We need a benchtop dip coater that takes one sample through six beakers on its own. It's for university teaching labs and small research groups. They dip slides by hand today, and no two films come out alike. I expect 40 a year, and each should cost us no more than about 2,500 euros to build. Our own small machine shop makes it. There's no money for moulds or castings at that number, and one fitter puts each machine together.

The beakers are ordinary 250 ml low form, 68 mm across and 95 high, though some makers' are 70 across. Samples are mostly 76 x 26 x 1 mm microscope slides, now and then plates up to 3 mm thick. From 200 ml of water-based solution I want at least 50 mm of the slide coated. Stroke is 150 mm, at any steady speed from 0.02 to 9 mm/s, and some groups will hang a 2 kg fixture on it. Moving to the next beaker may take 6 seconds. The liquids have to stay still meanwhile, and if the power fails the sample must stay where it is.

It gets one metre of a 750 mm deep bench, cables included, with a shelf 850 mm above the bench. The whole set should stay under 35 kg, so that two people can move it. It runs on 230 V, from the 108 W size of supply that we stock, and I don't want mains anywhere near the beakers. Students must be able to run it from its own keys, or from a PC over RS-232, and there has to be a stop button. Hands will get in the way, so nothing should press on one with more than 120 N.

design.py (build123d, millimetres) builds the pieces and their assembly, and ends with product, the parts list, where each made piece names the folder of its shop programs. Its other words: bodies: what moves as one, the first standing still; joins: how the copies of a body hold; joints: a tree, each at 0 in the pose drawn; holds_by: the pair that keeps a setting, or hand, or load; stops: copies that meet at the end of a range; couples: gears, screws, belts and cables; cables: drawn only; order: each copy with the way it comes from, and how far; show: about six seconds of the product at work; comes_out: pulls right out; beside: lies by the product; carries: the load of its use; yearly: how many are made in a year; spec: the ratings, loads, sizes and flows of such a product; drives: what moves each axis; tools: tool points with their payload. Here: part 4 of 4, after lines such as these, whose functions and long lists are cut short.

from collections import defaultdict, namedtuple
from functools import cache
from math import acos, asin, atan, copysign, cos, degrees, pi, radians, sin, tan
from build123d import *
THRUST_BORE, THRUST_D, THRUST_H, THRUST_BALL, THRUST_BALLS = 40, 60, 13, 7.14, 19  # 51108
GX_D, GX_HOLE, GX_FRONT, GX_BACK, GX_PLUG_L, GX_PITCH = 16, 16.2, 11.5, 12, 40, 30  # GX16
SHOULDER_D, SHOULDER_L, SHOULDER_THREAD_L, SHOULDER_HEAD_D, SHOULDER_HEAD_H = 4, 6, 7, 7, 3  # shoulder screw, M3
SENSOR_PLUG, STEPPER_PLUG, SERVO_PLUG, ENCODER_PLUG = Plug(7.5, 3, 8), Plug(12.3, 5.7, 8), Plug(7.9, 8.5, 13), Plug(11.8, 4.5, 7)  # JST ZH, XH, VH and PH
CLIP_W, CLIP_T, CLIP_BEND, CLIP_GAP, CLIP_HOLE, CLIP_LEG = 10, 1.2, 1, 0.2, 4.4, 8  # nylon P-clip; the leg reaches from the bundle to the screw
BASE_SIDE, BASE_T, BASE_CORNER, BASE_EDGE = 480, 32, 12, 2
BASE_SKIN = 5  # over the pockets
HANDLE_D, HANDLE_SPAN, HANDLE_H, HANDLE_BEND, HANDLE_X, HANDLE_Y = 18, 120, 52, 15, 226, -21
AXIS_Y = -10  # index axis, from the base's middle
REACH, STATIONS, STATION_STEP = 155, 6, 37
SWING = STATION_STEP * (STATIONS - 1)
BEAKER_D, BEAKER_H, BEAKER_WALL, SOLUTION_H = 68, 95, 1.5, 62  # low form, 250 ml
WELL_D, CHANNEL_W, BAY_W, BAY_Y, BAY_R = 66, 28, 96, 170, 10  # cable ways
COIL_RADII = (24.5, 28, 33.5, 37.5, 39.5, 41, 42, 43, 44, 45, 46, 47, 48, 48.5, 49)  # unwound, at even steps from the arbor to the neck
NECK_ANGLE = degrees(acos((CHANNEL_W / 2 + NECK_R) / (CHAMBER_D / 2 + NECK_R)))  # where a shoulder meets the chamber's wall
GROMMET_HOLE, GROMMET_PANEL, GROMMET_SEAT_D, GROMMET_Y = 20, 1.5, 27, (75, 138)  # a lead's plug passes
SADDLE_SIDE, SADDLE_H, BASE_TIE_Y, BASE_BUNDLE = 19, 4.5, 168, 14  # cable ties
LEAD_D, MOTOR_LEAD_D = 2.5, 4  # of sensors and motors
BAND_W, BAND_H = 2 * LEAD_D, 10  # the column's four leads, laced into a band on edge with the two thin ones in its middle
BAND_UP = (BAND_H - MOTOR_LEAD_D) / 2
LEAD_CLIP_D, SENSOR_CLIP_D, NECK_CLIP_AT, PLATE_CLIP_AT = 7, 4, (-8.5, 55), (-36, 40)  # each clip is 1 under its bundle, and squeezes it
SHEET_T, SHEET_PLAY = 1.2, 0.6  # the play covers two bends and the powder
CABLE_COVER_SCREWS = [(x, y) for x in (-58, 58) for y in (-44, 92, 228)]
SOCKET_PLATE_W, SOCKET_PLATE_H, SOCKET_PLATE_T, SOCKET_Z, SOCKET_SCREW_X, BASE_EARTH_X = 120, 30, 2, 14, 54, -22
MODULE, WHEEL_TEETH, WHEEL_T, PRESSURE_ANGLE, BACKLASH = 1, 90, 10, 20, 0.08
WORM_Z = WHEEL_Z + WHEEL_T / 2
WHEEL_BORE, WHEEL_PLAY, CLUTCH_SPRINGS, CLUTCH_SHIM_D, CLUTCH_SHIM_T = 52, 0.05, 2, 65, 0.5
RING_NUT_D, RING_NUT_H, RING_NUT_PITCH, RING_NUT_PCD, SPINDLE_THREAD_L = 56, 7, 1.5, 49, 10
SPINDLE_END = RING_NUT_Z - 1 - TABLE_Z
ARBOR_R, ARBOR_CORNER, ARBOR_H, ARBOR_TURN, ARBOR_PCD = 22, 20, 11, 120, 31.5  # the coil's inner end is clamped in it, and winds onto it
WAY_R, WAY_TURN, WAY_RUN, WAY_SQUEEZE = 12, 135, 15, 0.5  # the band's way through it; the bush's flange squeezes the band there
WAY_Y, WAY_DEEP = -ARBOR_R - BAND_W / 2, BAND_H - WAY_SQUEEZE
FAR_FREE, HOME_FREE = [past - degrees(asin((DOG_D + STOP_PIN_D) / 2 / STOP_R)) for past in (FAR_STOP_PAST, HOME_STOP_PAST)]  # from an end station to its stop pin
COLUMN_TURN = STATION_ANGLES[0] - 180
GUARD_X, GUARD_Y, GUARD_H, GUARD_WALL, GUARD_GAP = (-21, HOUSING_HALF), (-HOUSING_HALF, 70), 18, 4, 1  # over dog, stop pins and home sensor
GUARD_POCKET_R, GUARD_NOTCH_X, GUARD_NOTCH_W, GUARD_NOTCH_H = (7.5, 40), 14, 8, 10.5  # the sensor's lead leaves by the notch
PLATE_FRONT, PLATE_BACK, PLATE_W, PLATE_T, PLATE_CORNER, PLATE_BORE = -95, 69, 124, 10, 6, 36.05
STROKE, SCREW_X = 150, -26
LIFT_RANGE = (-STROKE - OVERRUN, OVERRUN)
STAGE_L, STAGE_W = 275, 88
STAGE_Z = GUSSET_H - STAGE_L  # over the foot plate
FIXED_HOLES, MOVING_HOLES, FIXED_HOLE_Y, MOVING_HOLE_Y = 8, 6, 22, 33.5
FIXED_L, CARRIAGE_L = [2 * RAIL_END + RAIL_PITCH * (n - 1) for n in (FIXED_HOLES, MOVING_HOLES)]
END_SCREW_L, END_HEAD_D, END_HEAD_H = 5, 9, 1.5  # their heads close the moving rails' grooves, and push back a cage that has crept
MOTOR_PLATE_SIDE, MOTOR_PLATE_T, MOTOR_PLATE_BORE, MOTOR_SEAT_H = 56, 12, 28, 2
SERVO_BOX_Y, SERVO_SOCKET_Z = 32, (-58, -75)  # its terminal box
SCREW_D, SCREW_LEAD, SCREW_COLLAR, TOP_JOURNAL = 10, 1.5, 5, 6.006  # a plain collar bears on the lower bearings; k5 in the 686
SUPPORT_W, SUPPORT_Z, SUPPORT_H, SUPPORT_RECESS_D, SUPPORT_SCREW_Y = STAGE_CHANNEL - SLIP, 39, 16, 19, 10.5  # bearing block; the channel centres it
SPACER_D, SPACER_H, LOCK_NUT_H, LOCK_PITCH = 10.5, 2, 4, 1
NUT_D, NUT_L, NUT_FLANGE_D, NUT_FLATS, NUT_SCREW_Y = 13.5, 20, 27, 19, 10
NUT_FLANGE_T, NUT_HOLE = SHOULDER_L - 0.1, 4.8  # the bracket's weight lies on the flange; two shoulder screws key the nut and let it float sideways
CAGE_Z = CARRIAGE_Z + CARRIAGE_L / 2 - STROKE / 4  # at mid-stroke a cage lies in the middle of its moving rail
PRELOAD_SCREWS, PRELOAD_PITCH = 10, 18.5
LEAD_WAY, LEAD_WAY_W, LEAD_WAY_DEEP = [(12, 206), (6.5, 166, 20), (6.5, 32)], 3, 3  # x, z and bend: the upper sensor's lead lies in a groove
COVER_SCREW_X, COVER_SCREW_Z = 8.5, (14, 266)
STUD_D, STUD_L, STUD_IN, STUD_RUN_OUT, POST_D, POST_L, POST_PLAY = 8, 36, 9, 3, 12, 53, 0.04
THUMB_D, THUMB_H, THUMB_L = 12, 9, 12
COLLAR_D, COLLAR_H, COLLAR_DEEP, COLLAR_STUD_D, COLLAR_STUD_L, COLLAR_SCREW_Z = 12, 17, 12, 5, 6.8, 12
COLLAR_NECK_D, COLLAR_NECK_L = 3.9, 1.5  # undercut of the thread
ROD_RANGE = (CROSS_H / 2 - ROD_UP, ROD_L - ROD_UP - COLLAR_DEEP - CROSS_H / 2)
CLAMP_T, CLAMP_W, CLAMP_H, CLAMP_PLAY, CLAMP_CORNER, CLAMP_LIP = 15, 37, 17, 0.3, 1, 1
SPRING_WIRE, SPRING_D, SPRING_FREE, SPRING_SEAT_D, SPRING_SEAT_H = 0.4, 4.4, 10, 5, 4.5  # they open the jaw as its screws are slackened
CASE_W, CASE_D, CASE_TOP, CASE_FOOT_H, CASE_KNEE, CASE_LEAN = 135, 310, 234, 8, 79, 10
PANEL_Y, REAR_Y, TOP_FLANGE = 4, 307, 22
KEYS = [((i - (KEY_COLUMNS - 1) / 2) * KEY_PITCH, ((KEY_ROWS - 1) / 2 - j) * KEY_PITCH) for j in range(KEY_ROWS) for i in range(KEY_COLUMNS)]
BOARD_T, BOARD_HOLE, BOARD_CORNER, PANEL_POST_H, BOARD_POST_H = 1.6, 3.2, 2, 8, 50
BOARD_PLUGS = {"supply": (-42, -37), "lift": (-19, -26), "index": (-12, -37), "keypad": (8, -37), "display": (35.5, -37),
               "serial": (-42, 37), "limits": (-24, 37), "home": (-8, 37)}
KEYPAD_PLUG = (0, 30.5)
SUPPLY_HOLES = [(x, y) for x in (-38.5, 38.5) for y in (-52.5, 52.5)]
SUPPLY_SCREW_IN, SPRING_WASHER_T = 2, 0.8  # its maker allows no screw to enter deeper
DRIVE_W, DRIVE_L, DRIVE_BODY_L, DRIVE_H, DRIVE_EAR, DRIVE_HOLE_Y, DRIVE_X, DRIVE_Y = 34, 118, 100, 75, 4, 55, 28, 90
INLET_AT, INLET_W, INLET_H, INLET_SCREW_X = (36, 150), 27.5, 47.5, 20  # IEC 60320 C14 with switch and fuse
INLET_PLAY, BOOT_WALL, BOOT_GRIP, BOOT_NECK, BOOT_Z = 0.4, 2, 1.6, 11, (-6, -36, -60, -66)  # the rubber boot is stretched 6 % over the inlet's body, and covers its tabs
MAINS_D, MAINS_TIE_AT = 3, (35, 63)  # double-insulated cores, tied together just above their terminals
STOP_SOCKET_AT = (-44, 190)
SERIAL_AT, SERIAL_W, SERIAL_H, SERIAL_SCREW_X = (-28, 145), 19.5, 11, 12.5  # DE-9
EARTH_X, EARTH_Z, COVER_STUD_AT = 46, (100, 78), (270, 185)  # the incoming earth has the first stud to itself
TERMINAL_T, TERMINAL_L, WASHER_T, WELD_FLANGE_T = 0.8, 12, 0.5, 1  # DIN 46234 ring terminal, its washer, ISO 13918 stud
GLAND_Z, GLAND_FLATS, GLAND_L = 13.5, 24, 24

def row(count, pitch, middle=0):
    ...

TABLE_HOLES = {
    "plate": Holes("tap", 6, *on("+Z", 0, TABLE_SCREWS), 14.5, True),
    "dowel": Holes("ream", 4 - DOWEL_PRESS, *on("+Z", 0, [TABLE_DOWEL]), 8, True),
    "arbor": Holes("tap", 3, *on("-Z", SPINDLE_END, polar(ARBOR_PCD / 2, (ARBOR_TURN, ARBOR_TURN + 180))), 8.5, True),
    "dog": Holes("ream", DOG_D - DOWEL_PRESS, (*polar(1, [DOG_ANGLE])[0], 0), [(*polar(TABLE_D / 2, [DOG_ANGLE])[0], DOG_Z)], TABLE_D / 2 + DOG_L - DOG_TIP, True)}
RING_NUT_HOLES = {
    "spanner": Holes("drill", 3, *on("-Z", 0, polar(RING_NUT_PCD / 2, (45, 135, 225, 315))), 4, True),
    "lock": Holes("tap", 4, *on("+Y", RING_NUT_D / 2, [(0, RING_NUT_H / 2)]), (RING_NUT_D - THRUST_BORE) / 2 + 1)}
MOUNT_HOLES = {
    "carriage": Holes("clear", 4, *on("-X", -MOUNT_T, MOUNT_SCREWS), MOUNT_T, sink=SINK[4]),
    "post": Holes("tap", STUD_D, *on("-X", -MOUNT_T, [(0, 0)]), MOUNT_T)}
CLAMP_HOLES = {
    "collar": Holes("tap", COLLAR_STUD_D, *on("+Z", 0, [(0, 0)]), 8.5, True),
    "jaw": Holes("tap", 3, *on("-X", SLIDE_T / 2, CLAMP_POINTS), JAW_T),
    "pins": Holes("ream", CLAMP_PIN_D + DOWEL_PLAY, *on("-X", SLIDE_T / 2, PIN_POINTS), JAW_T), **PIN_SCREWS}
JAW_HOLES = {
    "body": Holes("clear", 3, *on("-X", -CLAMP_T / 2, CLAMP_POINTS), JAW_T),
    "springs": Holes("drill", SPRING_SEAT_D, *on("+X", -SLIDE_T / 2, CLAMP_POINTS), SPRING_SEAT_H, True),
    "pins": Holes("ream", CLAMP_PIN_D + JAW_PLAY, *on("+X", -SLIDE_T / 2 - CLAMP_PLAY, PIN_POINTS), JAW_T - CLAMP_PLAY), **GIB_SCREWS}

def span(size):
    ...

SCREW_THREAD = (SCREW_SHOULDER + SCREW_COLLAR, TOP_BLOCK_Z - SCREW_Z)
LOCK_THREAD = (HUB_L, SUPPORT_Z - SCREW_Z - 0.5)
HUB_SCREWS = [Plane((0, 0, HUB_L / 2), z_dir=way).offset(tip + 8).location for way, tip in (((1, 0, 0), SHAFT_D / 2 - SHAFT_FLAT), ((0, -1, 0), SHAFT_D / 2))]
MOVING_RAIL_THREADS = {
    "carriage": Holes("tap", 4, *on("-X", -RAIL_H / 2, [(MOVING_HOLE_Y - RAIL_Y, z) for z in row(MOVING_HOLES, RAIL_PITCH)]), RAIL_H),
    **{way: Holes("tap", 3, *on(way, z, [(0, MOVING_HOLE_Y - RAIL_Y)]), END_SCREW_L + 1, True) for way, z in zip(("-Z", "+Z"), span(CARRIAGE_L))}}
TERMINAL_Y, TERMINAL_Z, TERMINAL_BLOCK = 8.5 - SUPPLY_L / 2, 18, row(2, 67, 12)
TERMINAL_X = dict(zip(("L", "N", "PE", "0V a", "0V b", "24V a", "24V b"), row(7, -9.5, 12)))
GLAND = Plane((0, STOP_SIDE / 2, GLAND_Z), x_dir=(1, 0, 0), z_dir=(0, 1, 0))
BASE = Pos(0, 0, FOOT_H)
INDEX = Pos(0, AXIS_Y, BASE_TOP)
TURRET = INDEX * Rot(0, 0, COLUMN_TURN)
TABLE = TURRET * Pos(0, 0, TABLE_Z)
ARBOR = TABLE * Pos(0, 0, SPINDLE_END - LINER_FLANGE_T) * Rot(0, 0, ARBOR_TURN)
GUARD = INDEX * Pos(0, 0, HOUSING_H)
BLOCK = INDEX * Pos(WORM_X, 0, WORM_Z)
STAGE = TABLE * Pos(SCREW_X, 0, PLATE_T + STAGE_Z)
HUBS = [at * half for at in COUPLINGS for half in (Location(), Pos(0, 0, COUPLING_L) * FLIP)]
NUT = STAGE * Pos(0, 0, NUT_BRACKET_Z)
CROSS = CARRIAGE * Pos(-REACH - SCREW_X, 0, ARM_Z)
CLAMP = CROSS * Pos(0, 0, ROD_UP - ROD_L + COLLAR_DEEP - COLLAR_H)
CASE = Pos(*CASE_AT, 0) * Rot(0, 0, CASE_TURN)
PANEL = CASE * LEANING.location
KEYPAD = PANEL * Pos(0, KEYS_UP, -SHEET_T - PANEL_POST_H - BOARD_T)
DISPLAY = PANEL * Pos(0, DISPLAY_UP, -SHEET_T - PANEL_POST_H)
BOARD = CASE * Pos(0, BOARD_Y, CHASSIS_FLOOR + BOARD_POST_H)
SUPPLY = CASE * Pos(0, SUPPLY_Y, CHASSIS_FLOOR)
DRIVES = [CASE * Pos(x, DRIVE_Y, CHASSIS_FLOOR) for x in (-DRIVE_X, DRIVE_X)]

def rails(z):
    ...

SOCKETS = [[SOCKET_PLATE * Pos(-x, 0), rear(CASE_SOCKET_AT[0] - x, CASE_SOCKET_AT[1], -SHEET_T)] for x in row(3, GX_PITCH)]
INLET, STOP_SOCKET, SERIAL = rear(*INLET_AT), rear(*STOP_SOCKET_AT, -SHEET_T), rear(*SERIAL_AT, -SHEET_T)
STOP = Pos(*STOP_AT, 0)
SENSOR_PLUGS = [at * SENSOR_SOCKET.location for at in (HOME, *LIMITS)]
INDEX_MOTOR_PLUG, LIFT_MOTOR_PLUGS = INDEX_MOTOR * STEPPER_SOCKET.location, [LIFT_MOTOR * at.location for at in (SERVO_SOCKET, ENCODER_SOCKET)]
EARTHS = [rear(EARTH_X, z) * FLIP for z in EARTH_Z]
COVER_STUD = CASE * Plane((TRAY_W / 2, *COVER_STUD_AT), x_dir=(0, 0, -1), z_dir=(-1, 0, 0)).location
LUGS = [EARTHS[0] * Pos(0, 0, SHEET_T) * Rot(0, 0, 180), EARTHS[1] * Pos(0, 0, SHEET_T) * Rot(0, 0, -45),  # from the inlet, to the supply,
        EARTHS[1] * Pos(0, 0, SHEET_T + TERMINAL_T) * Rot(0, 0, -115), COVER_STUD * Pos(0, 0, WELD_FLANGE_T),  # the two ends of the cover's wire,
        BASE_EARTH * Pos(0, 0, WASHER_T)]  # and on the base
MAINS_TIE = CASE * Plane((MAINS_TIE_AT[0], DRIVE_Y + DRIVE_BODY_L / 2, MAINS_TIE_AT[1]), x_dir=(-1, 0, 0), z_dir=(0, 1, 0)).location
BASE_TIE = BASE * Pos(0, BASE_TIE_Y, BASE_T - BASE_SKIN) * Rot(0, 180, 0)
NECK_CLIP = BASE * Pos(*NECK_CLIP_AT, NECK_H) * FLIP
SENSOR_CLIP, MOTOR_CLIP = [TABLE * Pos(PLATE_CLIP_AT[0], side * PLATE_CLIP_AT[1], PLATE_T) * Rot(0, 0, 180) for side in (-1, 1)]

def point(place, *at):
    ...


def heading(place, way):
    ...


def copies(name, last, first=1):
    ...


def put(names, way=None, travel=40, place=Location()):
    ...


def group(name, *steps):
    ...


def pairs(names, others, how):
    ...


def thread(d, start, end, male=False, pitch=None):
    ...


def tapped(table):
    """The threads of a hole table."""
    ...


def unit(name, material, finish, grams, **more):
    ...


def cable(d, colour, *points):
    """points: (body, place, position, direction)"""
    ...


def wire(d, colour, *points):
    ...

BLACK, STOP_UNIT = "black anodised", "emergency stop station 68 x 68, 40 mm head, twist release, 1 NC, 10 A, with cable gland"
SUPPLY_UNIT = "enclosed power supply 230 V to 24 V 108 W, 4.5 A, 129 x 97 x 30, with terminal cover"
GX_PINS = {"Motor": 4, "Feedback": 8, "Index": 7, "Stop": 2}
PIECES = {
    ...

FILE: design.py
    # the guide ways come cut and drilled to order
    **{part: unit("crossed-roller linear guide way, 4 mm rollers, 8 x 20, 150 stroke", "bearing steel 100Cr6", "ground steel", grams) for part, grams in (("Fixed rail", 125), ("Roller cage", 8), ("Moving rail", 95))},
    "Rail end screw": unit("end screw M3 x 5 for a guide rail, head 9 x 1.5", "steel", "ground steel", 1, threads=[thread(3, (0, 0, 0), (0, 0, -END_SCREW_L), True)]),
    "Lead nut screw": unit("shoulder screw 4 x 6, M3, 12.9", "alloy steel 12.9", "blackened steel", 1.7, threads=[thread(3, (0, 0, -1.5), (0, 0, -SHOULDER_THREAD_L), True)]),

    "Jaw spring": unit(f"compression spring {SPRING_WIRE} x {SPRING_D}, free length {SPRING_FREE}, 5 active coils, 0.7 N/mm", "stainless spring steel 301", "stainless steel", 0.1),
    **{f"Screw bearing {part}": unit("flanged ball bearing F688-ZZ, 8 x 16 x 5", "bearing steel 100Cr6", "ground steel", grams) for part, grams in (("inner", 1.4), ("outer", 3.2))},
    "Index motor": unit("NEMA stepper motor 23, 56 x 41, D shaft 6.35, 0.55 N m, 2 A", "laminated steel", "black paint", 444),
    "Index motor shaft": unit("NEMA stepper motor 23, 56 x 41, D shaft 6.35, 0.55 N m, 2 A", "stainless steel 303", "ground steel", 6),
    "Lift motor": unit("DC servo motor, NEMA 23 flange, 24 V 50 W, 0.2 N m, with 1000-line encoder", "steel", "black paint", 750),
    "Lift motor shaft": unit("DC servo motor, NEMA 23 flange, 24 V 50 W, 0.2 N m, with 1000-line encoder", "stainless steel 303", "ground steel", 6),
    "Coupling hub": unit("jaw coupling 25 x 34, bores 6.35, 5 N m", "aluminium", "aluminium", 17, threads=[thread(4, point(at, 0, 0, 1.5), point(at, 0, 0, -8)) for at in HUB_SCREWS]),
    "Coupling spider": unit("jaw coupling 25 x 34, bores 6.35, 5 N m", "TPU", "red plastic", 3),
    "Worm shim": unit("shim ring DIN 988 8 x 14 x 0.5", "steel", "ground steel", 0.4),
    "Bearing spacer": unit("shim ring 8 x 10.5 x 2", "steel", "ground steel", 0.6),
    "Inner spacer": unit("bearing spacer 8 x 10.5 x 5.5", "steel", "ground steel", 1.5),
    "Bearing shim": unit("shim ring 8 x 10.5 x 0.5", "steel", "ground steel", 0.1),
    "Flag spacer": unit("aluminium spacer 3.2 x 6 x 6", "aluminium", "aluminium", 0.3),
    "Cover spacer": unit("aluminium spacer 3.2 x 6 x 13", "aluminium", "aluminium", 0.7),
    **{name: unit("slotted photo sensor, 5 mm slot, 5 to 24 V, two NPN outputs, one on when lit and one on when dark, with socket", "PBT-GF30", "black plastic", 3) for name in ("Home sensor", "Limit sensor")},
    "Sensor plug": unit("keyed plug JST ZH, 4 contacts, 1 A", "PA6", "white plastic", 0.2),
    "Stepper plug": unit("keyed plug JST XH, 4 contacts, 3 A", "PA6", "white plastic", 0.6),
    "Servo plug": unit("keyed plug JST VH, 2 contacts, 10 A", "PA6", "white plastic", 1),
    "Encoder plug": unit("keyed plug JST PH, 5 contacts, 2 A", "PA6", "white plastic", 0.4),
    "Foot": unit("rubber foot 40 x 10 with steel washer, screw hole M6", "rubber NBR", "black rubber", 16),
    "Case foot": unit("rubber foot 15 x 8 with steel washer, screw hole M3", "rubber NBR", "light grey rubber", 2),
    "Grommet": unit("cable grommet with a slit skin, hole 20, bore 15, groove 1.5", "rubber NBR", "black rubber", 2),
    **{name: unit("cable tie 3.6 wide on an adhesive saddle 19 x 19", "PA6", "black plastic", 1.5) for name in ("Base tie", "Mains tie")},
    **{name: unit(f"nylon P-clip {d} mm, 10 wide, M4, black", "PA6", "black plastic", grams, flexible=True) for name, d, grams in (("Lead clip", LEAD_CLIP_D, 0.7), ("Sensor clip", SENSOR_CLIP_D, 0.55))},
    "Handle": unit("bow handle 18 x 120, M6", "aluminium", "black paint", 130, threads=[thread(6, (0, y, 0), (0, y, 16)) for y in span(HANDLE_SPAN)]),
    "Thumb screw": unit("knurled thumb screw M4 x 12, head 12 x 9", "steel", "blackened steel", 7, threads=[thread(4, (0, 0, 0), (0, 0, -THUMB_L), True)]),
    "Beaker": unit("beaker 250 ml, low form, 68 x 95", "glass", "clear", 85),
    "Solution": unit("coating solution, 200 ml", "water", "#e02cc0 plastic", 200, prop=True),
    "Glass slide": unit("microscope slide ISO 8037, 76 x 26 x 1", "glass", "clear", 4.9, prop=True),
    **{f"{name} socket": unit(f"GX16 panel socket, {pins} pins, 5 A", "zinc", "nickel", 12, threads=[thread(GX_D, (0, 0, 0), (0, 0, GX_FRONT), True, 1)]) for name, pins in GX_PINS.items()},
    **{f"{name} plug": unit(f"GX16 cable plug, {pins} contacts, 5 A, with cable clamp", "zinc", "nickel", 24, threads=[thread(GX_D, (0, 0, 4.5), (0, 0, GX_FRONT), pitch=1)]) for name, pins in GX_PINS.items()},
    "Socket nut": unit("panel nut M16x1", "brass", "nickel", 1.4, threads=[thread(GX_D, (0, 0, 0), (0, 0, 2), pitch=1)]),
    "Panel post": unit("weld stud with internal thread, ISO 13918 IT M3 x 5 x 8", "mild steel S235", "#3a4ba0 paint", 0.9, threads=[thread(3, (0, 0, -SHEET_T - PANEL_POST_H), (0, 0, -SHEET_T - 1))]),
    "Board post": unit("hexagon standoff M3 x 50, female-female", "brass", "brass", 10, threads=[thread(3, (0, 0, 0), (0, 0, 10)), thread(3, (0, 0, BOARD_POST_H), (0, 0, BOARD_POST_H - 10))]),
    "Key": unit("tactile switch 12 x 12, surface-mount, with round cap", "PA6", "#4f86c6 plastic", 1.2),
    "Display": unit("character LCD module 2004A, 20 x 4, 98 x 60, holes 3.5, 5 V", "glass", "#6fa8f5 plastic", 75),
    "Power supply": unit(SUPPLY_UNIT, "aluminium", "aluminium", 340, threads=[thread(3, (x, y, 0), (x, y, SUPPLY_SCREW_IN)) for x, y in SUPPLY_HOLES]),
    "Terminal cover": unit(SUPPLY_UNIT, "PC V0", "clear", 2),
    "Supply washer": unit("spring washer DIN 127 B 3", "spring steel", "zinc steel", 0.1),
    "Index driver": unit("microstepping driver 24 V 4 A, 118 x 75 x 34", "aluminium", "black paint", 230),
    "Servo driver": unit("DC servo driver 24 V 5 A, step and direction, a current limit each way and a second one by input, two limit inputs, alarm and in-position outputs, 118 x 75 x 34",
                         "aluminium", "black paint", 230),
    "Mains inlet": unit("IEC appliance inlet with switch and fuse, C14, 250 V 10 A, screwed", "PA6 V0", "black plastic", 28),
    "Inlet boot": unit("insulating boot for a fused and switched appliance inlet", "rubber EPDM", "black rubber", 17),
    "Stop box": unit(STOP_UNIT, "ABS", "yellow plastic", 112),
    "Stop button": unit(STOP_UNIT, "PA6", "red plastic", 28),
    "Serial socket": unit("D-sub socket DE-9, solder cups, M3 inserts", "steel", "nickel", 7, threads=[thread(3, (x, 0, 0), (x, 0, -4)) for x in (-SERIAL_SCREW_X, SERIAL_SCREW_X)]),
    "Earth washer": unit("toothed lock washer DIN 6798 A 4.3", "spring steel", "zinc steel", 0.2),
    "Earth terminal": unit("ring terminal DIN 46234 4-2.5", "copper", "tin", 1),
    "Cover stud": unit("weld stud ISO 13918 PT M4 x 10", "mild steel S235", "copper", 0.9, threads=[thread(4, (0, 0, 2), (0, 0, 10), True)]),
}
PIECES["Moving rail"]["threads"] = tapped(MOVING_RAIL_THREADS)
PIECES["Index table"]["threads"] = [thread(THRUST_BORE, (0, 0, SPINDLE_END), (0, 0, SPINDLE_END + SPINDLE_THREAD_L), True, RING_NUT_PITCH)]
PIECES["Ring nut"]["threads"] = [thread(THRUST_BORE, (0, 0, 0), (0, 0, RING_NUT_H), pitch=RING_NUT_PITCH), *tapped(RING_NUT_HOLES)]
PIECES["Lead screw"]["threads"] = [thread(SCREW_D, (0, 0, SCREW_THREAD[0]), (0, 0, SCREW_THREAD[1]), True, SCREW_LEAD), thread(8, (0, 0, LOCK_THREAD[0]), (0, 0, LOCK_THREAD[1]), True, LOCK_PITCH)]
PIECES["Lead nut"]["threads"] = [thread(SCREW_D, (0, 0, -NUT_FLANGE_T), (0, 0, NUT_L), pitch=SCREW_LEAD)]
PIECES["Arm post"]["threads"] = [thread(STUD_D, (0, 0, -STUD_L), (0, 0, -STUD_RUN_OUT), True)]
PIECES["Arm mount"]["threads"] = tapped(MOUNT_HOLES)
PIECES["Rod collar"]["threads"] = [thread(COLLAR_STUD_D, (0, 0, -COLLAR_STUD_L), (0, 0, -COLLAR_NECK_L), True)]
PIECES["Clamp body"]["threads"] = tapped(CLAMP_HOLES)
PIECES["Clamp jaw"]["threads"] = tapped(JAW_HOLES)

BODIES = {
    "base": ["Base plate-1"],
    "worm": ["Worm-1", "Worm shim-1", *copies("Worm bearing inner", 2), "Index motor shaft-1", *copies("Coupling hub", 2), "Coupling spider-1", *copies("Hub screw", 4)],
    "wheel": ["Worm wheel-1"],
    "column": [
        "Index table-1", *copies("Clutch spring", CLUTCH_SPRINGS), "Clutch shim-1", *copies("Thrust shaft washer", 2), "Ring nut-1", "Ring nut screw-1", "Home dog-1",
        "Cable bush-1", "Cable arbor-1", *copies("Arbor screw", 2), "Lead clip-2", "Sensor clip-1", *copies("Clip washer", 3, 2), *copies("Clip screw", 3, 2), "Foot plate-1", "Table dowel-1",
        *copies("Foot plate screw", 4), "Near gusset-1", "Far gusset-1", *copies("Gusset screw", 6), "Web plate-1", "Motor hatch-1", *copies("Web screw", 14),
        "Stage body-1", *copies("Stage screw", 6), "Motor plate-1", *copies("Motor plate screw", 2), *copies("Motor plate dowel", 2), "Lift motor-1", "Servo plug-1", "Encoder plug-1",
        *copies("Lift motor screw", 4), "Bearing block-1", "Top block-1", *copies("Block screw", 6), *copies("Screw bearing outer", 2), "Top bearing outer-1",
        *copies("Top buffer", 2), *copies("Low buffer", 2), *copies("Fixed rail", 2), *copies("Fixed rail screw", 2 * FIXED_HOLES),
        *copies("Limit sensor", 2), *copies("Limit sensor screw", 4), *copies("Sensor plug", 3, 2), "Lead cover-1", *copies("Lead cover screw", 2),
        "Side cover-1", *copies("Cover spacer", 2), *copies("Side cover screw", 2)],
    "screw": ["Lead screw-1", *copies("Screw bearing inner", 2), "Top bearing inner-1", "Inner spacer-1", "Bearing shim-1", "Bearing spacer-1", "Screw lock nut-1", "Lift motor shaft-1",
              *copies("Coupling hub", 4, 3), "Coupling spider-2", *copies("Hub screw", 8, 5)],
    "far cage": ["Roller cage-1"], "near cage": ["Roller cage-2"],
    "carriage": [
        "Carriage-1", *copies("Moving rail", 2), *copies("Rail end screw", 4), *copies("Moving rail screw", 2 * MOVING_HOLES), *copies("Preload screw", PRELOAD_SCREWS), "Lead nut-1", "Nut bracket-1",
        *copies("Lead nut screw", 2), *copies("Nut bracket screw", 4), "Limit flag-1", *copies("Flag spacer", 2), *copies("Flag screw", 2), "Arm mount-1", *copies("Arm mount screw", 4), "Arm post-1",
        "Post nut-1", "Post holder-1", *copies("Post screw", 2), "Cross clamp-1", "Cross clamp screw-1", "Thumb screw-1"],
    "rod": ["Rod-1", "Rod collar-1", "Collar screw-1", "Clamp body-1", "Clamp jaw-1", *copies("Jaw screw", 2), *copies("Jaw spring", 2), *copies("Jaw pin", 2),
            *copies("Pin screw", 4), "Glass slide-1"]}

# The screws of the arbor, the hubs, the rails, the lead nut, the collar and the jaw's pins, the preload screws, the collar's stud and the lead screw's lock nut
# go in with medium thread-locking compound, and gears, clutch, screw, bush and races are greased; neither is listed
JOINS = [
    *pairs(copies("Beaker", STATIONS), copies("Beaker holder", STATIONS), "rests"),
    *pairs(copies("Solution", STATIONS), copies("Beaker", STATIONS), "rests"),
    *pairs(copies("Housing dowel", 2), "Base plate-1", "press"),
    *pairs(copies("Grommet", 2), "Base plate-1", "snap"),
    ["Base tie-1", "Base plate-1", "glue"],
    *pairs([*copies("Sensor plug", 3), "Stepper plug-1", "Servo plug-1", "Encoder plug-1"],
           ["Home sensor-1", *copies("Limit sensor", 2), "Index motor-1", "Lift motor-1", "Lift motor-1"], "press"),  # friction lock
    *pairs(copies("Motor plate dowel", 2), "Motor plate-1", "press"),
    ["Inlet boot-1", "Mains inlet-1", "press"], ["Mains tie-1", "Servo driver-1", "glue"],
    *pairs(["Guide bush-1", *copies("Stop pin", 2)], "Index housing-1", "press"),
    *pairs(copies("Thrust housing washer", 2), "Index housing-1", "glue"),  # retaining compound on activator; it sets once the balls have centred the washer
    *pairs(copies("Screw bearing outer", 2), "Bearing block-1", "press"),
    *pairs(["Home dog-1", "Table dowel-1", "Cable bush-1"], "Index table-1", "press"),
    *pairs(copies("Worm bearing inner", 2), "Worm-1", "press"),
    ["Top bearing inner-1", "Lead screw-1", "press"],
    *pairs(copies("Top buffer", 2), "Top block-1", "glue"),
    *pairs(copies("Low buffer", 2), "Motor plate-1", "glue"),
    ["Case side-1", "Case cover-1", "weld"],  # TIG butt seam, dressed flush
    ["Cover stud-1", "Case cover-1", "weld"],
    *pairs([*copies("Flange nut", 4), *copies("Wall nut", 2), *copies("Driver nut", 4), "Tie stud-2", *copies("Earth stud", 2)], "Chassis-1", "press"),  # clinched into the bare sheet, before the powder
    *pairs([*copies("Panel nut", 2), "Tie stud-1"], "Front panel-1", "press"),
    *pairs(copies("Panel post", 8), "Front panel-1", "weld"),  # capacitor-discharge stud welds, which leave the front unmarked
    *pairs(copies("Key", len(KEYS)), "Keypad board-1", "solder")]


def hub_screws(hub):
    return [put(f"Hub screw-{2 * hub - 1 + k}", "+Z", 25, HUBS[hub - 1] * at) for k, at in enumerate(HUB_SCREWS)]


def clips(names, screws, way):
    return [put(names, way, 20), *[put([f"Clip {part}-{k}" for k in screws], way, 20) for part in ("washer", "screw")]]


def bearing(name, k):
    return [f"{name} bearing inner-{k}", f"{name} bearing outer-{k}"]


def thrust(k):
    return [f"Thrust {part}-{k}" for part in ("housing washer", "shaft washer")]


def earth_stack(stud, terminals, k):
    return [put(name, "+Z", 20, stud) for name in (*[f"Earth terminal-{n}" for n in terminals], f"Earth washer-{k}", f"Earth nut-{k}")]


def connectors(kind, k):
    return [f"{name} {kind}-{k}" for name in ("Motor", "Feedback", "Index")]


ORDER = [
    put("Base plate-1"),
    put(copies("Foot", 4), "-Z"), put(copies("Foot screw", 4), "-Z"),
    put(copies("Handle", 2), "+Z"), put(copies("Handle screw", 4), "-Z", 60),
    put([*copies("Housing dowel", 2), *copies("Grommet", 2)], "+Z"), put("Base tie-1", "-Z"),
    group("housing", put("Index housing-1"), put("Guide bush-1", "+Z", 50)),
    group("worm", put("Worm-1"), put("Worm shim-1", "-Y"), put(bearing("Worm", 1), "-Y"), put(bearing("Worm", 2), "+Y", 45)),
    group("index motor", put(["Index motor-1", "Index motor shaft-1"]), put("Coupling hub-2", "-Y"), *hub_screws(2), put("Coupling spider-1", "-Y")),
    group("worm drive", put("Worm block-1"), put("@worm", "+Y", 140), put("Motor bracket-1", "+Y"), put(copies("Bracket screw", 4), "+Y", 70),
          put("Worm cap-1", "-Y"), put(copies("Worm cap screw", 4), "-Y"), put("Coupling hub-1", "+Y", 60), *hub_screws(1),
          put("@index motor", "+Y", 50), put(copies("Index motor screw", 4), "+Y", 60)),
    # clutch, bearings and housing are stacked on the upturned table
    group("index unit", put("Index table-1"), put("Table dowel-1", "+Z"), put("Home dog-1", TABLE_HOLES["dog"].way, 25, TABLE),
          *[put(names, "-Z", 80) for names in ("Clutch shim-1", *copies("Clutch spring", CLUTCH_SPRINGS)[::-1], "Worm wheel-1", thrust(1), "@housing", thrust(2), "Ring nut-1", "Cable bush-1")],
          put("Ring nut screw-1", "+Y", 15, TURRET), put(copies("Stop pin", 2), "+Z"), put("Home sensor-1", "+Z"), put(copies("Home sensor screw", 2), "+Z"),
          put("Mesh shim-1", "-X"), put("@worm drive", "-X"), put(copies("Worm block screw", 4), "-X", 50)),
    put("@index unit", "+Z"), put(copies("Housing screw", 4), "-Z", 60), put("Sensor plug-1", "+Z", 10, SENSOR_PLUGS[0]), put("Stepper plug-1", "+Z", 10, INDEX_MOTOR_PLUG),
    put("Dog guard-1", "+Z"), put(copies("Guard screw", 2), "+Z"),
    group("column", put("Web plate-1"), put("Near gusset-1", "-Y", 30, TURRET), put(copies("Web screw", 7, 3), "-Y", 30, TURRET),
          put("Far gusset-1", "+Y", 30, TURRET), put(copies("Web screw", 14, 10), "+Y", 30, TURRET), put("Foot plate-1", "-Z"), put(copies("Gusset screw", 6), "-Z")),
    put("@column", "+Z"), put(copies("Foot plate screw", 4), "+Z"),
    group("nut", put("Nut bracket-1"), put("Lead nut-1", "-Z"), put(copies("Lead nut screw", 2), "-Z")),
    group("support", put("Bearing block-1"), put(bearing("Screw", 1), "-Z"), put("Inner spacer-1", "+Z"), put("Bearing shim-1", "+Z"), put(bearing("Screw", 2), "+Z")),
    group("top", put("Top block-1"), put(copies("Top buffer", 2), "-Z")),
    group("lead screw", put("Lead screw-1"), put("@support", "-Z"), put("Bearing spacer-1", "-Z"), put("Screw lock nut-1", "-Z"), put("Coupling hub-4", "-Z"), *hub_screws(4),
          put("@nut", "+Z", 60), put(bearing("Top", 1), "+Z"), put("@top", "+Z")),
    group("lift motor", put(["Lift motor-1", "Lift motor shaft-1"]), put("Coupling hub-3", "+Z"), *hub_screws(3), put("Coupling spider-2", "+Z")),
    group("motor plate", put("Motor plate-1"), put(copies("Motor plate dowel", 2), "+Z"), put(copies("Low buffer", 2), "+Z")),
    group("stage", put("Stage body-1"), put(copies("Fixed rail", 2), "-X", 30, TURRET), put(copies("Fixed rail screw", 2 * FIXED_HOLES), "-X", 30, TURRET),
          put("@lead screw", "-X", 40, TURRET), put(copies("Block screw", 6), "+X", 20, TURRET), put("@motor plate", "-Z"), put(copies("Motor plate screw", 2), "-Z"),
          put("@lift motor", "-Z", 50), put(copies("Lift motor screw", 4), "-Z"),
          put("Limit sensor-2", "-Y", 20, TURRET), put(copies("Limit sensor screw", 4, 3), "-Y", 20, TURRET)),
    put("@stage", "-X", 50, TURRET), put(copies("Stage screw", 6), "-X", 40, TURRET),
    # the upper sensor's lead is laid in the open groove; only then the strip and the lower sensor go on over it
    put(["Servo plug-1", "Encoder plug-1"], "+Y", 15, TURRET), put("Sensor plug-3", "-Z", 10), put(["Lead cover-1", "Limit sensor-1"], "-Y", 20, TURRET),
    put([*copies("Lead cover screw", 2), *copies("Limit sensor screw", 2)], "-Y", 20, TURRET), put("Sensor plug-2", "-Z", 10),
    *clips(["Sensor clip-1", "Lead clip-2"], (2, 3), "+Z"), put("Cable arbor-1", "-Z"), put(copies("Arbor screw", 2), "-Z"), *clips("Lead clip-1", [1], "-Z"),
    # two screws hold the near rail lightly until the preload screws have set it
    group("carriage", put("Carriage-1"), put(copies("Moving rail", 2), "+X", 20, TURRET), put(copies("Rail end screw", 2), "-Z"),
          put(["Moving rail screw-1", *copies("Moving rail screw", 2 * MOVING_HOLES, MOVING_HOLES)], "-X", 30, TURRET)),
    put("@carriage", "-X", 40, TURRET), put(copies("Nut bracket screw", 4), "-X", 30, TURRET),
    put(copies("Roller cage", 2), "+Z", CARRIAGE_L), put(copies("Rail end screw", 4, 3), "+Z", 20),
    put(copies("Preload screw", PRELOAD_SCREWS), "-Y", 20, TURRET), put(copies("Moving rail screw", MOVING_HOLES - 1, 2), "-X", 30, TURRET),
    put([*copies("Flag spacer", 2), *copies("Cover spacer", 2)], "-Y", 20, TURRET), put("Limit flag-1", "-X", 30, TURRET), put(copies("Flag screw", 2), "-Y", 20, TURRET),
    put("Side cover-1", "-Y", 30, TURRET), put(copies("Side cover screw", 2), "-Y", 30, TURRET),
    put("Motor hatch-1", "+X", 80, TURRET), put(copies("Web screw", 2), "-Y", 30, TURRET), put(copies("Web screw", 9, 8), "+Y", 30, TURRET),
    put("Arm mount-1", "-X", 20, TURRET), put(copies("Arm mount screw", 4), "-X", 30, TURRET),
    group("post", put("Arm post-1"), put("Post nut-1", "+X", 30, TURRET)), put("@post", "-X", 20, TURRET),
    group("arm", put("Cross clamp-1"), put("Post holder-1", "+X", 20, TURRET), put("Cross clamp screw-1", "+X", 60, TURRET)),
    put("@arm", "-X", 40, TURRET), put(copies("Post screw", 2), "+Y", 15, TURRET),
    group("rod", put("Clamp body-1"), put("Rod collar-1", "+Z"), put("Rod-1", "+Z"), put("Collar screw-1", "+X", 15, TURRET),
          put([*copies("Jaw pin", 2), *copies("Jaw spring", 2), "Glass slide-1"], "-X", 20, TURRET), put("Clamp jaw-1", "-X", 15, TURRET), put(copies("Jaw screw", 2), "-X", 20, TURRET),
          put(["Pin screw-1", "Pin screw-3"], "-Y", 10, TURRET), put(["Pin screw-2", "Pin screw-4"], "+Y", 10, TURRET)),
    put("@rod", "-Z", 75), put("Thumb screw-1", "-Y", 20, TURRET),
    put(copies("Beaker holder", STATIONS), "+Z"), put(copies("Holder screw", STATIONS), "-Z", 50),
    *[put(name, "+Y", 75) for name in ("Earth washer-4", "Earth terminal-5", "Earth screw-1")],
    group("sockets", put("Socket plate-1"), put(connectors("socket", 1), "-Y"), put(copies("Socket nut", 3), "+Y")),
    put("@sockets", "+Y"), put(copies("Socket plate screw", 2), "+Y"),
    put("Cable cover-1", "-Z"), put(copies("Cable cover screw", len(CABLE_COVER_SCREWS)), "-Z"),
    group("keypad", put("Keypad board-1"), put(copies("Key", len(KEYS)), "+Z", 15, PANEL)),
    group("panel", put("Front panel-1"), put(copies("Panel post", 8), "-Z", 15, PANEL), put([*copies("Panel nut", 2), "Tie stud-1"], "+Z", 15),
          put(["@keypad"], "-Z", 20, PANEL), put("Display-1", "-Z", 20, PANEL), put(copies("Panel screw", 8), "-Z", 15, PANEL)),
    group("cover", put("Case cover-1"), put("Cover stud-1", "-X", 20, CASE), put("Case side-1", "-Z"), *earth_stack(COVER_STUD, [4], 3)),
    group("keypad unit", put("Chassis-1"), put(copies("Flange nut", 2), "+X", 60, CASE), put(copies("Flange nut", 4, 3), "-X", 60, CASE),
          put(copies("Driver nut", 4), "-Z"), put("Tie stud-2", "+Z"), put(copies("Earth stud", 2), "+Y", 20, CASE), put(copies("Wall nut", 2), "-Y", 30, CASE),
          *earth_stack(EARTHS[0], [1], 1), *earth_stack(EARTHS[1], [2, 3], 2),
          put(["Power supply-1", "Terminal cover-1"], "+Z"), put(copies("Supply washer", 4), "-Z"), put(copies("Supply screw", 4), "-Z"),
          put(["Index driver-1", "Servo driver-1"], "+Z"), put(copies("Driver screw", 4), "+Z", 80), put("Mains tie-1", "+Y", 15, CASE),
          put(copies("Board post", 4), "+Z"), put([*copies("Board post screw", 2), *copies("Case foot", 4)], "-Z"),
          put("Processor board-1", "+Z"), put(copies("Board screw", 4), "+Z"),
          put("Mains inlet-1", "+Y", 50, CASE), put("Serial socket-1", "-Y", 20, CASE), put([*copies("Inlet screw", 2), *copies("Serial screw", 2)], "+Y", 20, CASE),
          put([*copies("Inlet nut", 2), "Stop socket-1", *connectors("socket", 2)], "-Y", 50, CASE), put("Inlet boot-1", "-Y", 30, CASE),
          put(copies("Socket nut", 7, 4), "+Y", 20, CASE), put("@panel", "-Y", 60, CASE), put(copies("Case foot screw", 4), "-Z"),
          *[{**put(names), "path": [[0, 0, -down], heading(CASE, (CASE_W, 0, 0))]} for names, down in (("Tie strip-1", 5), (copies("Tie nut", 2), 4))],
          put("@cover", "+Z", 230), put(copies("Case screw", 2), "-X", 15, CASE), put(copies("Case screw", 4, 3), "+X", 15, CASE), put(copies("Lip screw", 2), "+Y", 15, CASE)),
    put("@keypad unit", "+Z"), put(connectors("plug", 1), "+Y"), put([*connectors("plug", 2), "Stop plug-1"], "+Y", 30, CASE), put(["Stop box-1", "Stop button-1"], "+Z"),
    *[step for k in range(1, STATIONS + 1)
      for step in (group(f"full beaker {k}", put(f"Beaker-{k}"), put(f"Solution-{k}", "+Z", BEAKER_H)), put(f"@full beaker {k}", "+Z", 20))]]


def terminal(name):
    """From a terminal of the supply out under its cover, and up."""
    x, z = TERMINAL_X[name], TERMINAL_Z + 1.5
    return [(SUPPLY, (x, TERMINAL_Y, z), "-Y"), (SUPPLY, (x, TERMINAL_Y - 8, z), "-Y"), (SUPPLY, (x, TERMINAL_Y - 18, z + 10), "+Z")]


def mains(side):
    """Through the tie, high over the processor board, and into the inlet's boot."""
    x = side * MAINS_D / 2
    return [*[(MAINS_TIE, (-x, up, SADDLE_H + MAINS_D), "+Y") for up in (0, 50)], *[(CASE, (INLET_AT[0] + x, y, INLET_AT[1] + 1.5), "+Y") for y in (190, REAR_Y + BOOT_Z[2])]]


def driver(k, plug, way, along=0):
    return DRIVES[k], (0, row(4, 24)[plug] + along, DRIVE_H), way


def header(name, way, along=0):
    return BOARD, (BOARD_PLUGS[name][0] + along, BOARD_PLUGS[name][1], BOARD_T), way


def cups(k, end, way, up=0):
    return SOCKETS[k][end], (0, up, -GX_BACK), way


def stop(end, way):
    return STOP_SOCKET, (end * 3.8, 0, -GX_BACK), way


def plug(place, size):
    return place, (0, 0, size.length / 2), "+Z"


def lug(k, way):
    return LUGS[k], (0, TERMINAL_L, 2), way


def in_tie(x, z):
    """A cable's place in the bundle under the base."""
    return BASE_TIE, (-x, 0, SADDLE_H + BASE_BUNDLE / 2 - z), "+Y"


def down_column(clip, bundle, x, y, halfway):
    """Through a clip on the foot plate, and down the table's bore."""
    side, height = 1 if clip is MOTOR_CLIP else -1, CLIP_T + bundle / 2
    return [*[(clip, (-x * squeeze, along * side, height), (0, side, 0)) for along, squeeze in ((-CLIP_W / 2, 0.85), (CLIP_W / 2, 0.85), (16, 1))],
            (TABLE, (-20, y, PLATE_T + height), "+X"), (TABLE, (-5, y, 0), "-Z"), (TABLE, (*halfway, SPINDLE_END / 2 + 8), "-Z")]


def under_base(across, up, tied, socket):
    """A lead of the band: through the arbor, round the chamber, through the clip in the neck, and along the channel to a socket."""
    floor, way, count = BASE * Pos(0, AXIS_Y), ARBOR * Pos(0, WAY_Y + WAY_R, -WAY_DEEP / 2), len(COIL_RADII) - 1
    r, z = WAY_R + across, up * (1 - WAY_SQUEEZE / 2 / BAND_UP)
    bend = WAY_R + BAND_UP - WAY_SQUEEZE / 2 - z
    clamped = [(way * Rot(0, 0, WAY_TURN - 90), (r, bend, z + bend), "-Z"), *[(way * Rot(0, 0, turn - 90), (r, 0, z), "-Y") for turn in (WAY_TURN, WAY_TURN / 2, 0)]]
    first = COLUMN_TURN + ARBOR_TURN - 90
    step = (first + NECK_ANGLE + 540) / count
    slope = lambda k: (COIL_RADII[min(k + 1, count)] - COIL_RADII[k - 1]) / radians(2 * step)
    coil = [(floor * Rot(0, 0, first - k * step), (radius + across, 0, BAND_H / 2 + up), (slope(k) / radius, -1, 0)) for k, radius in enumerate(COIL_RADII) if k]
    neck = [(NECK_CLIP, (-1.9 * across, y, CLIP_T + LEAD_CLIP_D / 2 - 0.6 * up), "-Y") for y in (CLIP_W / 2, -40)]
    return [*[("column", *p) for p in clamped], *[("base", *p) for p in (*coil, *neck, in_tie(*tied), cups(socket, 0, "+Z"))]]


def servo_lead(k, size, x, y, halfway):
    """From its plug round to the clip under it."""
    height = CLIP_T + LEAD_CLIP_D / 2
    r = (STAGE_Z - MOTOR_PLATE_T + SERVO_SOCKET_Z[k] - height) / 2
    turn = [(MOTOR_CLIP, (0, -CLIP_W / 2, height + 2 * r), "-Y"), (MOTOR_CLIP, (-x, -CLIP_W / 2 - r, height + r), "-Z")]
    return [("column", *p) for p in (plug(LIFT_MOTOR_PLUGS[k], size), *turn, *down_column(MOTOR_CLIP, LEAD_CLIP_D, x, y, halfway))]


def limit_lead(k, x, y, halfway, *way):
    """From its plug down inside the side cover, behind the lower spacer, to the clip."""
    down, out = PLATE_CLIP_AT[0] - SCREW_X + x, -54 + 3 * k
    behind = [(STAGE, at, "-Z") for at in ((13.3, out, COVER_SCREW_Z[0] + 3), (13.3, out, COVER_SCREW_Z[0] - 3), (down, -54, -60), (down, -54, 13 - STAGE_Z))]
    return [("column", *p) for p in (plug(SENSOR_PLUGS[k + 1], SENSOR_PLUG), *way, *behind, *down_column(SENSOR_CLIP, SENSOR_CLIP_D, x, y, halfway))]


def in_groove(leg, along):
    """The upper sensor's lead on the groove's floor, so far along one of its two legs."""
    a, b = [Vector(x, LEAD_WAY_DEEP - LEAD_D / 2 - STAGE_W / 2, z) for x, z, *_ in LEAD_WAY[leg:leg + 2]]
    return STAGE, tuple(a + (b - a).normalized() * along), tuple((b - a).normalized())


PAST_FLAG = [in_groove(0, 15), in_groove(0, 35), in_groove(1, 5), in_groove(1, 116), (STAGE, (7, -46, LEAD_WAY[2][1] + 3), (0.2, -0.35, -1))]


def lead(k):
    """From the base round the back of the bench to the keypad unit."""
    behind = BASE_SIDE / 2 + 150 - 20 * k
    return wire(6, "grey", (SOCKETS[k][0], (0, 0, GX_PLUG_L), "+Z"), (Location(), (110, behind, 3.2), "+X"), (Location(), (330, behind, 3.2), "+X"),
                (SOCKETS[k][1], (0, -GX_PLUG_L - 20, GX_PLUG_L + 90), (0, 1, -1)), (SOCKETS[k][1], (0, 0, GX_PLUG_L), "-Z"))


FROM_STOP = [stop(1, "-Z"), (CASE, (-50, 252, STOP_SOCKET_AT[1]), "-Y")]

# Rails
#   230 V, 0.6 A: mains inlet (fuse T2A, two-pole switch) -> power supply; the cores are double-insulated, and held at each end by the inlet's boot and by a tie
#   earth: mains inlet -> its own stud in the chassis; a second stud -> power supply and case cover; the tie strip -> front panel
#   a link at the power supply bonds 0 V to earth; the coater itself carries 24 V at most, and a core of the motor lead earths its base
#   24 V, 4.5 A: power supply -> processor board (0.1 A), and by the stop lead (GX16-2) through the stop button -> servo driver (1 A at most)
#   and index driver (1 A; 2 A a phase)
#   5 V, 0.5 A: converter on the processor board -> processor, display, keypad, serial port
# Loads and inputs
#   lift motor <- servo driver, by the motor lead (GX16-4); its encoder -> servo driver, by the feedback lead (GX16-8: 0 V, two 5 V, A, B and three sensor outputs)
#   both limit sensors -> processor board, by the feedback lead, and on to the servo driver's limit inputs, which stop that way of travel within 0.5 mm
#   index motor <- index driver, and home sensor -> processor board, by the index lead (GX16-7)
#   serial socket -> processor board, by a JST PH plug; the other signal leads end in JST XH plugs, no two with the same number of pins
#   step, direction and enable: processor board -> each driver; back-off: processor board -> servo driver; alarm and in-position: servo driver -> processor board
#   limits and home take the sensors' lit outputs, which conduct while the way is clear: a broken core, a lost 5 V or a loose plug reads as the end of travel.
#   Before each run both axes find their sensor and step off it again; if it doesn't clear, the run is refused
#   the greased screw gives 92 N an ampere. The servo driver allows 1 A lifting, and 0.6 A lowering, where the carriage closes on the motor plate: under 95 N
#   either way. A stall raises its alarm; the back-off input then allows 0.8 A for one turn the other way, and 0.5 A frees the screw from 92 N
#   the upper sensor's dark output conducts only with the lift at its top, and only then a transistor feeds the index driver's inputs; a diode in each of
#   their three lines keeps the processor from feeding them, whatever it has counted
#   the stop button cuts both drivers, as does pulling its plug, and worm and lead screw lock themselves; the processor board senses it, and waits for a key
# The coater's leads are made up on the bench with their three sockets, and are fed in from below, plugs first. The column's four are clipped to the foot plate
# and clamped in the arbor, so they turn with the bore. From there to the clip in the neck 480 mm are free: they lie on the acetal cover, clear of the chamber's
# wall at the first station, and wind up by half a turn to the last, with 28 mm to spare. Their lacing is left out
CABLES = [
    cable(MOTOR_LEAD_D, "black", *servo_lead(0, SERVO_PLUG, MOTOR_LEAD_D / 2, 7, (-4, 3)), *under_base(0, BAND_UP, (-2.8, 0.6), 0)),
    cable(MOTOR_LEAD_D, "grey", *servo_lead(1, ENCODER_PLUG, -MOTOR_LEAD_D / 2, 2, (-2, -6)), *under_base(0, -BAND_UP, (-1, -4.8), 1)),
    cable(LEAD_D, "black", *limit_lead(0, LEAD_D / 2, -7, (3, -2)), *under_base(-LEAD_D / 2, 0, (2.4, -3.6), 1)),
    cable(LEAD_D, "black", *limit_lead(1, -LEAD_D / 2, -3, (-10, -2), *PAST_FLAG), *under_base(LEAD_D / 2, 0, (-4.8, -2.8), 1)),
    wire(MOTOR_LEAD_D, "black", plug(INDEX_MOTOR_PLUG, STEPPER_PLUG), (BASE, (0, GROMMET_Y[1], BASE_T + 3), "-Z"),
         (BASE, (0, GROMMET_Y[1], BASE_T - BASE_SKIN), "-Z"), (BASE, (1.4, GROMMET_Y[1] + 13, BASE_T - BASE_SKIN - 12.5), "+Y"), in_tie(1.4, 1.2), cups(2, 0, "+Z")),
    wire(LEAD_D, "black", plug(SENSOR_PLUGS[0], SENSOR_PLUG), (GUARD, (GUARD_NOTCH_X + 1, GUARD_Y[1] + 1, 8), "+Y"), (BASE, (13, GROMMET_Y[0], BASE_T + 42), "-Z"),
         (BASE, (0, GROMMET_Y[0], BASE_T + 6), "-Z"), (BASE, (0, GROMMET_Y[0], BASE_T - BASE_SKIN), "-Z"), (BASE, (0, GROMMET_Y[0] + 12, 16), "+Y"),
         (BASE, (5, GROMMET_Y[1], 16), "+Y"), in_tie(5, 0.5), cups(2, 0, "+Z", 3)),
    *[lead(k) for k in range(3)],
    wire(6, "yellow", (STOP * GLAND.location, (0, 0, GLAND_L), "+Z"), (STOP, (-45, 180, 3.2), "+Y"), (STOP, (0, 240, 3.2), "+X"), (STOP, (60, 165, 40), (0.3, -0.6, 1)),
         (STOP_SOCKET, (0, 0, GX_PLUG_L), "-Z")),
    wire(MAINS_D, "brown", *terminal("L"), *mains(1), (INLET, (-7, 14, -32), "+Z")),
    wire(MAINS_D, "blue", *terminal("N"), *mains(-1), (INLET, (7, 14, -32), "+Z")),
    wire(2.5, "green", (INLET, (0, -11, -32), "-Z"), (INLET, (0, -3.5, BOOT_Z[2]), "-Z"), (INLET, (0, -3.5, BOOT_Z[3]), "-Z"), (CASE, (42, 228, 134), "-Z"), (CASE, (EARTH_X, 242, 122), "+Y"),
         (CASE, (EARTH_X, 293, 122), "+Y"), lug(0, "-Y")),
    wire(2.5, "green", *terminal("PE"), (CASE, (TERMINAL_X["PE"], 160, 50), "+Y"), (CASE, (TERMINAL_X["PE"], 282, 51), "+Y"), lug(1, "-Y")),
    wire(2.5, "green", *terminal("0V b")[:2], (SUPPLY, (TERMINAL_X["0V a"], TERMINAL_Y - 17.5, TERMINAL_Z - 1), "+X"), *[(place, at, "+Y") for place, at, _ in terminal("PE")[1::-1]]),
    wire(2.5, "green", lug(2, "+Y"), (CASE, (27, 280, 92), "-Y"), (CASE, (50, 160, 120), "-Y"), (CASE, (55, 120, 155), "+Z"), (CASE, (58, 160, 185), "+Y"), lug(3, "-Y")),
    wire(2, "green", *terminal("PE"), (CASE, (24, 195, 95), "+Y"), cups(0, 1, "+Z", -3)),
    wire(2, "green", lug(4, "+Y"), (BASE, (-42, BAY_Y + 14, SOCKET_Z), "+Y"), cups(0, 0, "+Z", 3)),
    wire(2, "red", *terminal("24V b"), (CASE, (-30, 168, 90), (-1, 1, 0)), header("supply", "-Z", -4)),
    wire(2, "black", *terminal("0V b"), (CASE, (-20, 170, 94), (-1, 1, 0)), header("supply", "-Z")),
    wire(2.5, "red", *terminal("24V a"), (CASE, (-12, 160, 140), "+Z"), (CASE, (-38, 240, STOP_SOCKET_AT[1]), "+Y"), stop(-1, "+Z")),
    *[wire(2.5, "red", *FROM_STOP, driver(k, 3, "-Z", -3)) for k in (0, 1)],
    wire(2, "red", *FROM_STOP, (CASE, (-42, 190, 140), "-Z"), header("supply", "-Z", 4)),
    *[wire(2.5, "black", *terminal("0V a"), (CASE, (x, 141, 108), (x - 12, -12, 0)), driver(k, 3, "-Z", 3)) for k, x in enumerate((-8, 20))],
    wire(3, "grey", header("index", "+Z"), (CASE, (-22, 120, 135), "-Y"), driver(0, 0, "-Z")),
    wire(5, "grey", header("lift", "+Z"), (CASE, (0, 120, 142), (0.4, -1, 0)), driver(1, 0, "-Z")),
    wire(4, "black", driver(1, 2, "+Z"), (CASE, (18, 160, 128), "+Y"), cups(0, 1, "+Z")),
    wire(4, "grey", driver(1, 1, "+Z"), (CASE, (8, 150, 135), (-0.3, 1, 0)), cups(1, 1, "+Z", 2)),
    wire(4, "black", driver(0, 2, "+Z"), (CASE, (-38, 160, 125), "+Y"), cups(2, 1, "+Z", 2)),
    wire(2.5, "grey", header("limits", "+Z"), cups(1, 1, "+Z", -3)),
    wire(2.5, "grey", header("home", "+Z"), (CASE, (-26, 268, 90), (-1, 0.5, 0.3)), cups(2, 1, "+Z", -3)),
    wire(3, "grey", header("serial", "+Z"), (SERIAL, (0, 0, -9), "+Z")),
    wire(4, "grey", header("keypad", "+Z"), (CASE, (4, 120, 155), "-Y"), (KEYPAD, (*KEYPAD_PLUG, 0), "+Z")),
    wire(4, "grey", header("display", "+Z"), (CASE, (15, 130, 195), (0, -1, 0.3)), (DISPLAY, (-20, 27.5, -10), "+Z"))]

CAGES = ("far cage", "near cage")  # they roll at half the lift's speed
product = {
    "name": "Multiple beaker dip coater",
    "yearly": 40,
    "pieces": PIECES,
    "bodies": BODIES,
    "joins": JOINS,
    "joints": [
        {"name": "index", "type": "hinge", "on": "base", "moves": "wheel", "at": point(INDEX, 0, 0, WORM_Z), "axis": [0, 0, 1], "range": [0, SWING]},
        {"name": "clutch", "type": "hinge", "on": "wheel", "moves": "column", "at": point(INDEX, 0, 0, WORM_Z), "axis": [0, 0, 1], "range": [-FAR_FREE, SWING + HOME_FREE],
         "holds_by": ["Clutch spring-1", "Worm wheel-1"]},  # it slips only when the column is held, or is pushed by hand
        {"name": "worm", "type": "hinge", "on": "base", "moves": "worm", "at": point(BLOCK, 0, 0, 0), "axis": [0, 1, 0]},
        {"name": "lift", "type": "slide", "on": "column", "moves": "carriage", "at": point(NUT, 0, 0, 0), "axis": [0, 0, 1], "range": list(LIFT_RANGE)},
        *[{"name": cage, "type": "slide", "on": "column", "moves": cage, "at": point(at, 0, 0, 0), "axis": [0, 0, 1], "range": [end / 2 for end in LIFT_RANGE]}
          for cage, at in zip(CAGES, rails(CAGE_Z))],
        {"name": "lead screw", "type": "hinge", "on": "column", "moves": "screw", "at": point(STAGE, 0, 0, SUPPORT_Z), "axis": [0, 0, 1]},
        # the arm's length (two set screws) and the jaw's opening (0 to 4) are set with a key, and are drawn as set
        {"name": "rod", "type": "turn-slide", "on": "carriage", "moves": "rod", "at": point(CROSS, 0, 0, 0), "axis": [0, 0, 1], "range": list(ROD_RANGE),
         "comes_out": True, "holds_by": ["Thumb screw-1", "Rod-1"]}],
    "stops": [
        {"joint": "clutch", "at": -FAR_FREE, "between": ["Home dog-1", "Stop pin-2"]},
        {"joint": "clutch", "at": SWING + HOME_FREE, "between": ["Home dog-1", "Stop pin-1"]},
        {"joint": "lift", "at": LIFT_RANGE[0], "between": ["Carriage-1", "Low buffer-1"]},
        {"joint": "lift", "at": LIFT_RANGE[1], "between": ["Nut bracket-1", "Top buffer-1"]},
        {"joint": "rod.slide", "at": ROD_RANGE[1], "between": ["Rod collar-1", "Cross clamp-1"]}],
    "couples": [
        {"follows": "worm", "drive": "index", "ratio": WHEEL_TEETH, "between": ["Worm-1", "Worm wheel-1"]},
        {"follows": "lead screw", "drive": "lift", "ratio": -360 / SCREW_LEAD, "between": ["Lead screw-1", "Lead nut-1"]},
        *[{"follows": cage, "drive": "lift", "ratio": 0.5, "between": [f"Roller cage-{k}", f"Moving rail-{k}"], "friction": True} for k, cage in enumerate(CAGES, 1)]],
    "drives": [
        {"joint": "index", "by": ["Index motor-1", "Index motor shaft-1"], "rated": 1.4, "peak": 2.7, "speed": 8, "brake": False},  # where the clutch slips; motor and worm give 8
        {"joint": "lift", "by": ["Lift motor-1", "Lift motor shaft-1"], "rated": 92, "peak": 92, "speed": 9, "brake": False}],  # the driver's limit when lifting; backing off a stall it gives 74
    "tools": [{"on": "Clamp body-1", "at": point(CLAMP, 0, 0, -CLAMP_H), "payload_kg": 2}],
    "carries": [{"on": ["Clamp body-1"], "newtons": 20}],
    "beside": ["Stop box-1", "Stop button-1"],
    "cables": CABLES,
    "order": ORDER,
    "show": [
        {"move": {"lift": -STROKE}, "seconds": 0.8}, {"move": {"lift": 0}, "seconds": 1},
        {"move": {"index": 2 * STATION_STEP}, "seconds": 0.8}, {"move": {"lift": -STROKE}, "seconds": 0.8}, {"move": {"lift": 0}, "seconds": 1},
        {"move": {"index": SWING}, "seconds": 1}, {"move": {"lift": -STROKE}, "seconds": 0.8}, {"move": {"lift": 0}, "seconds": 1}],
    "spec": {"grams": 25000, "volts": 230, "watts": 108},
}
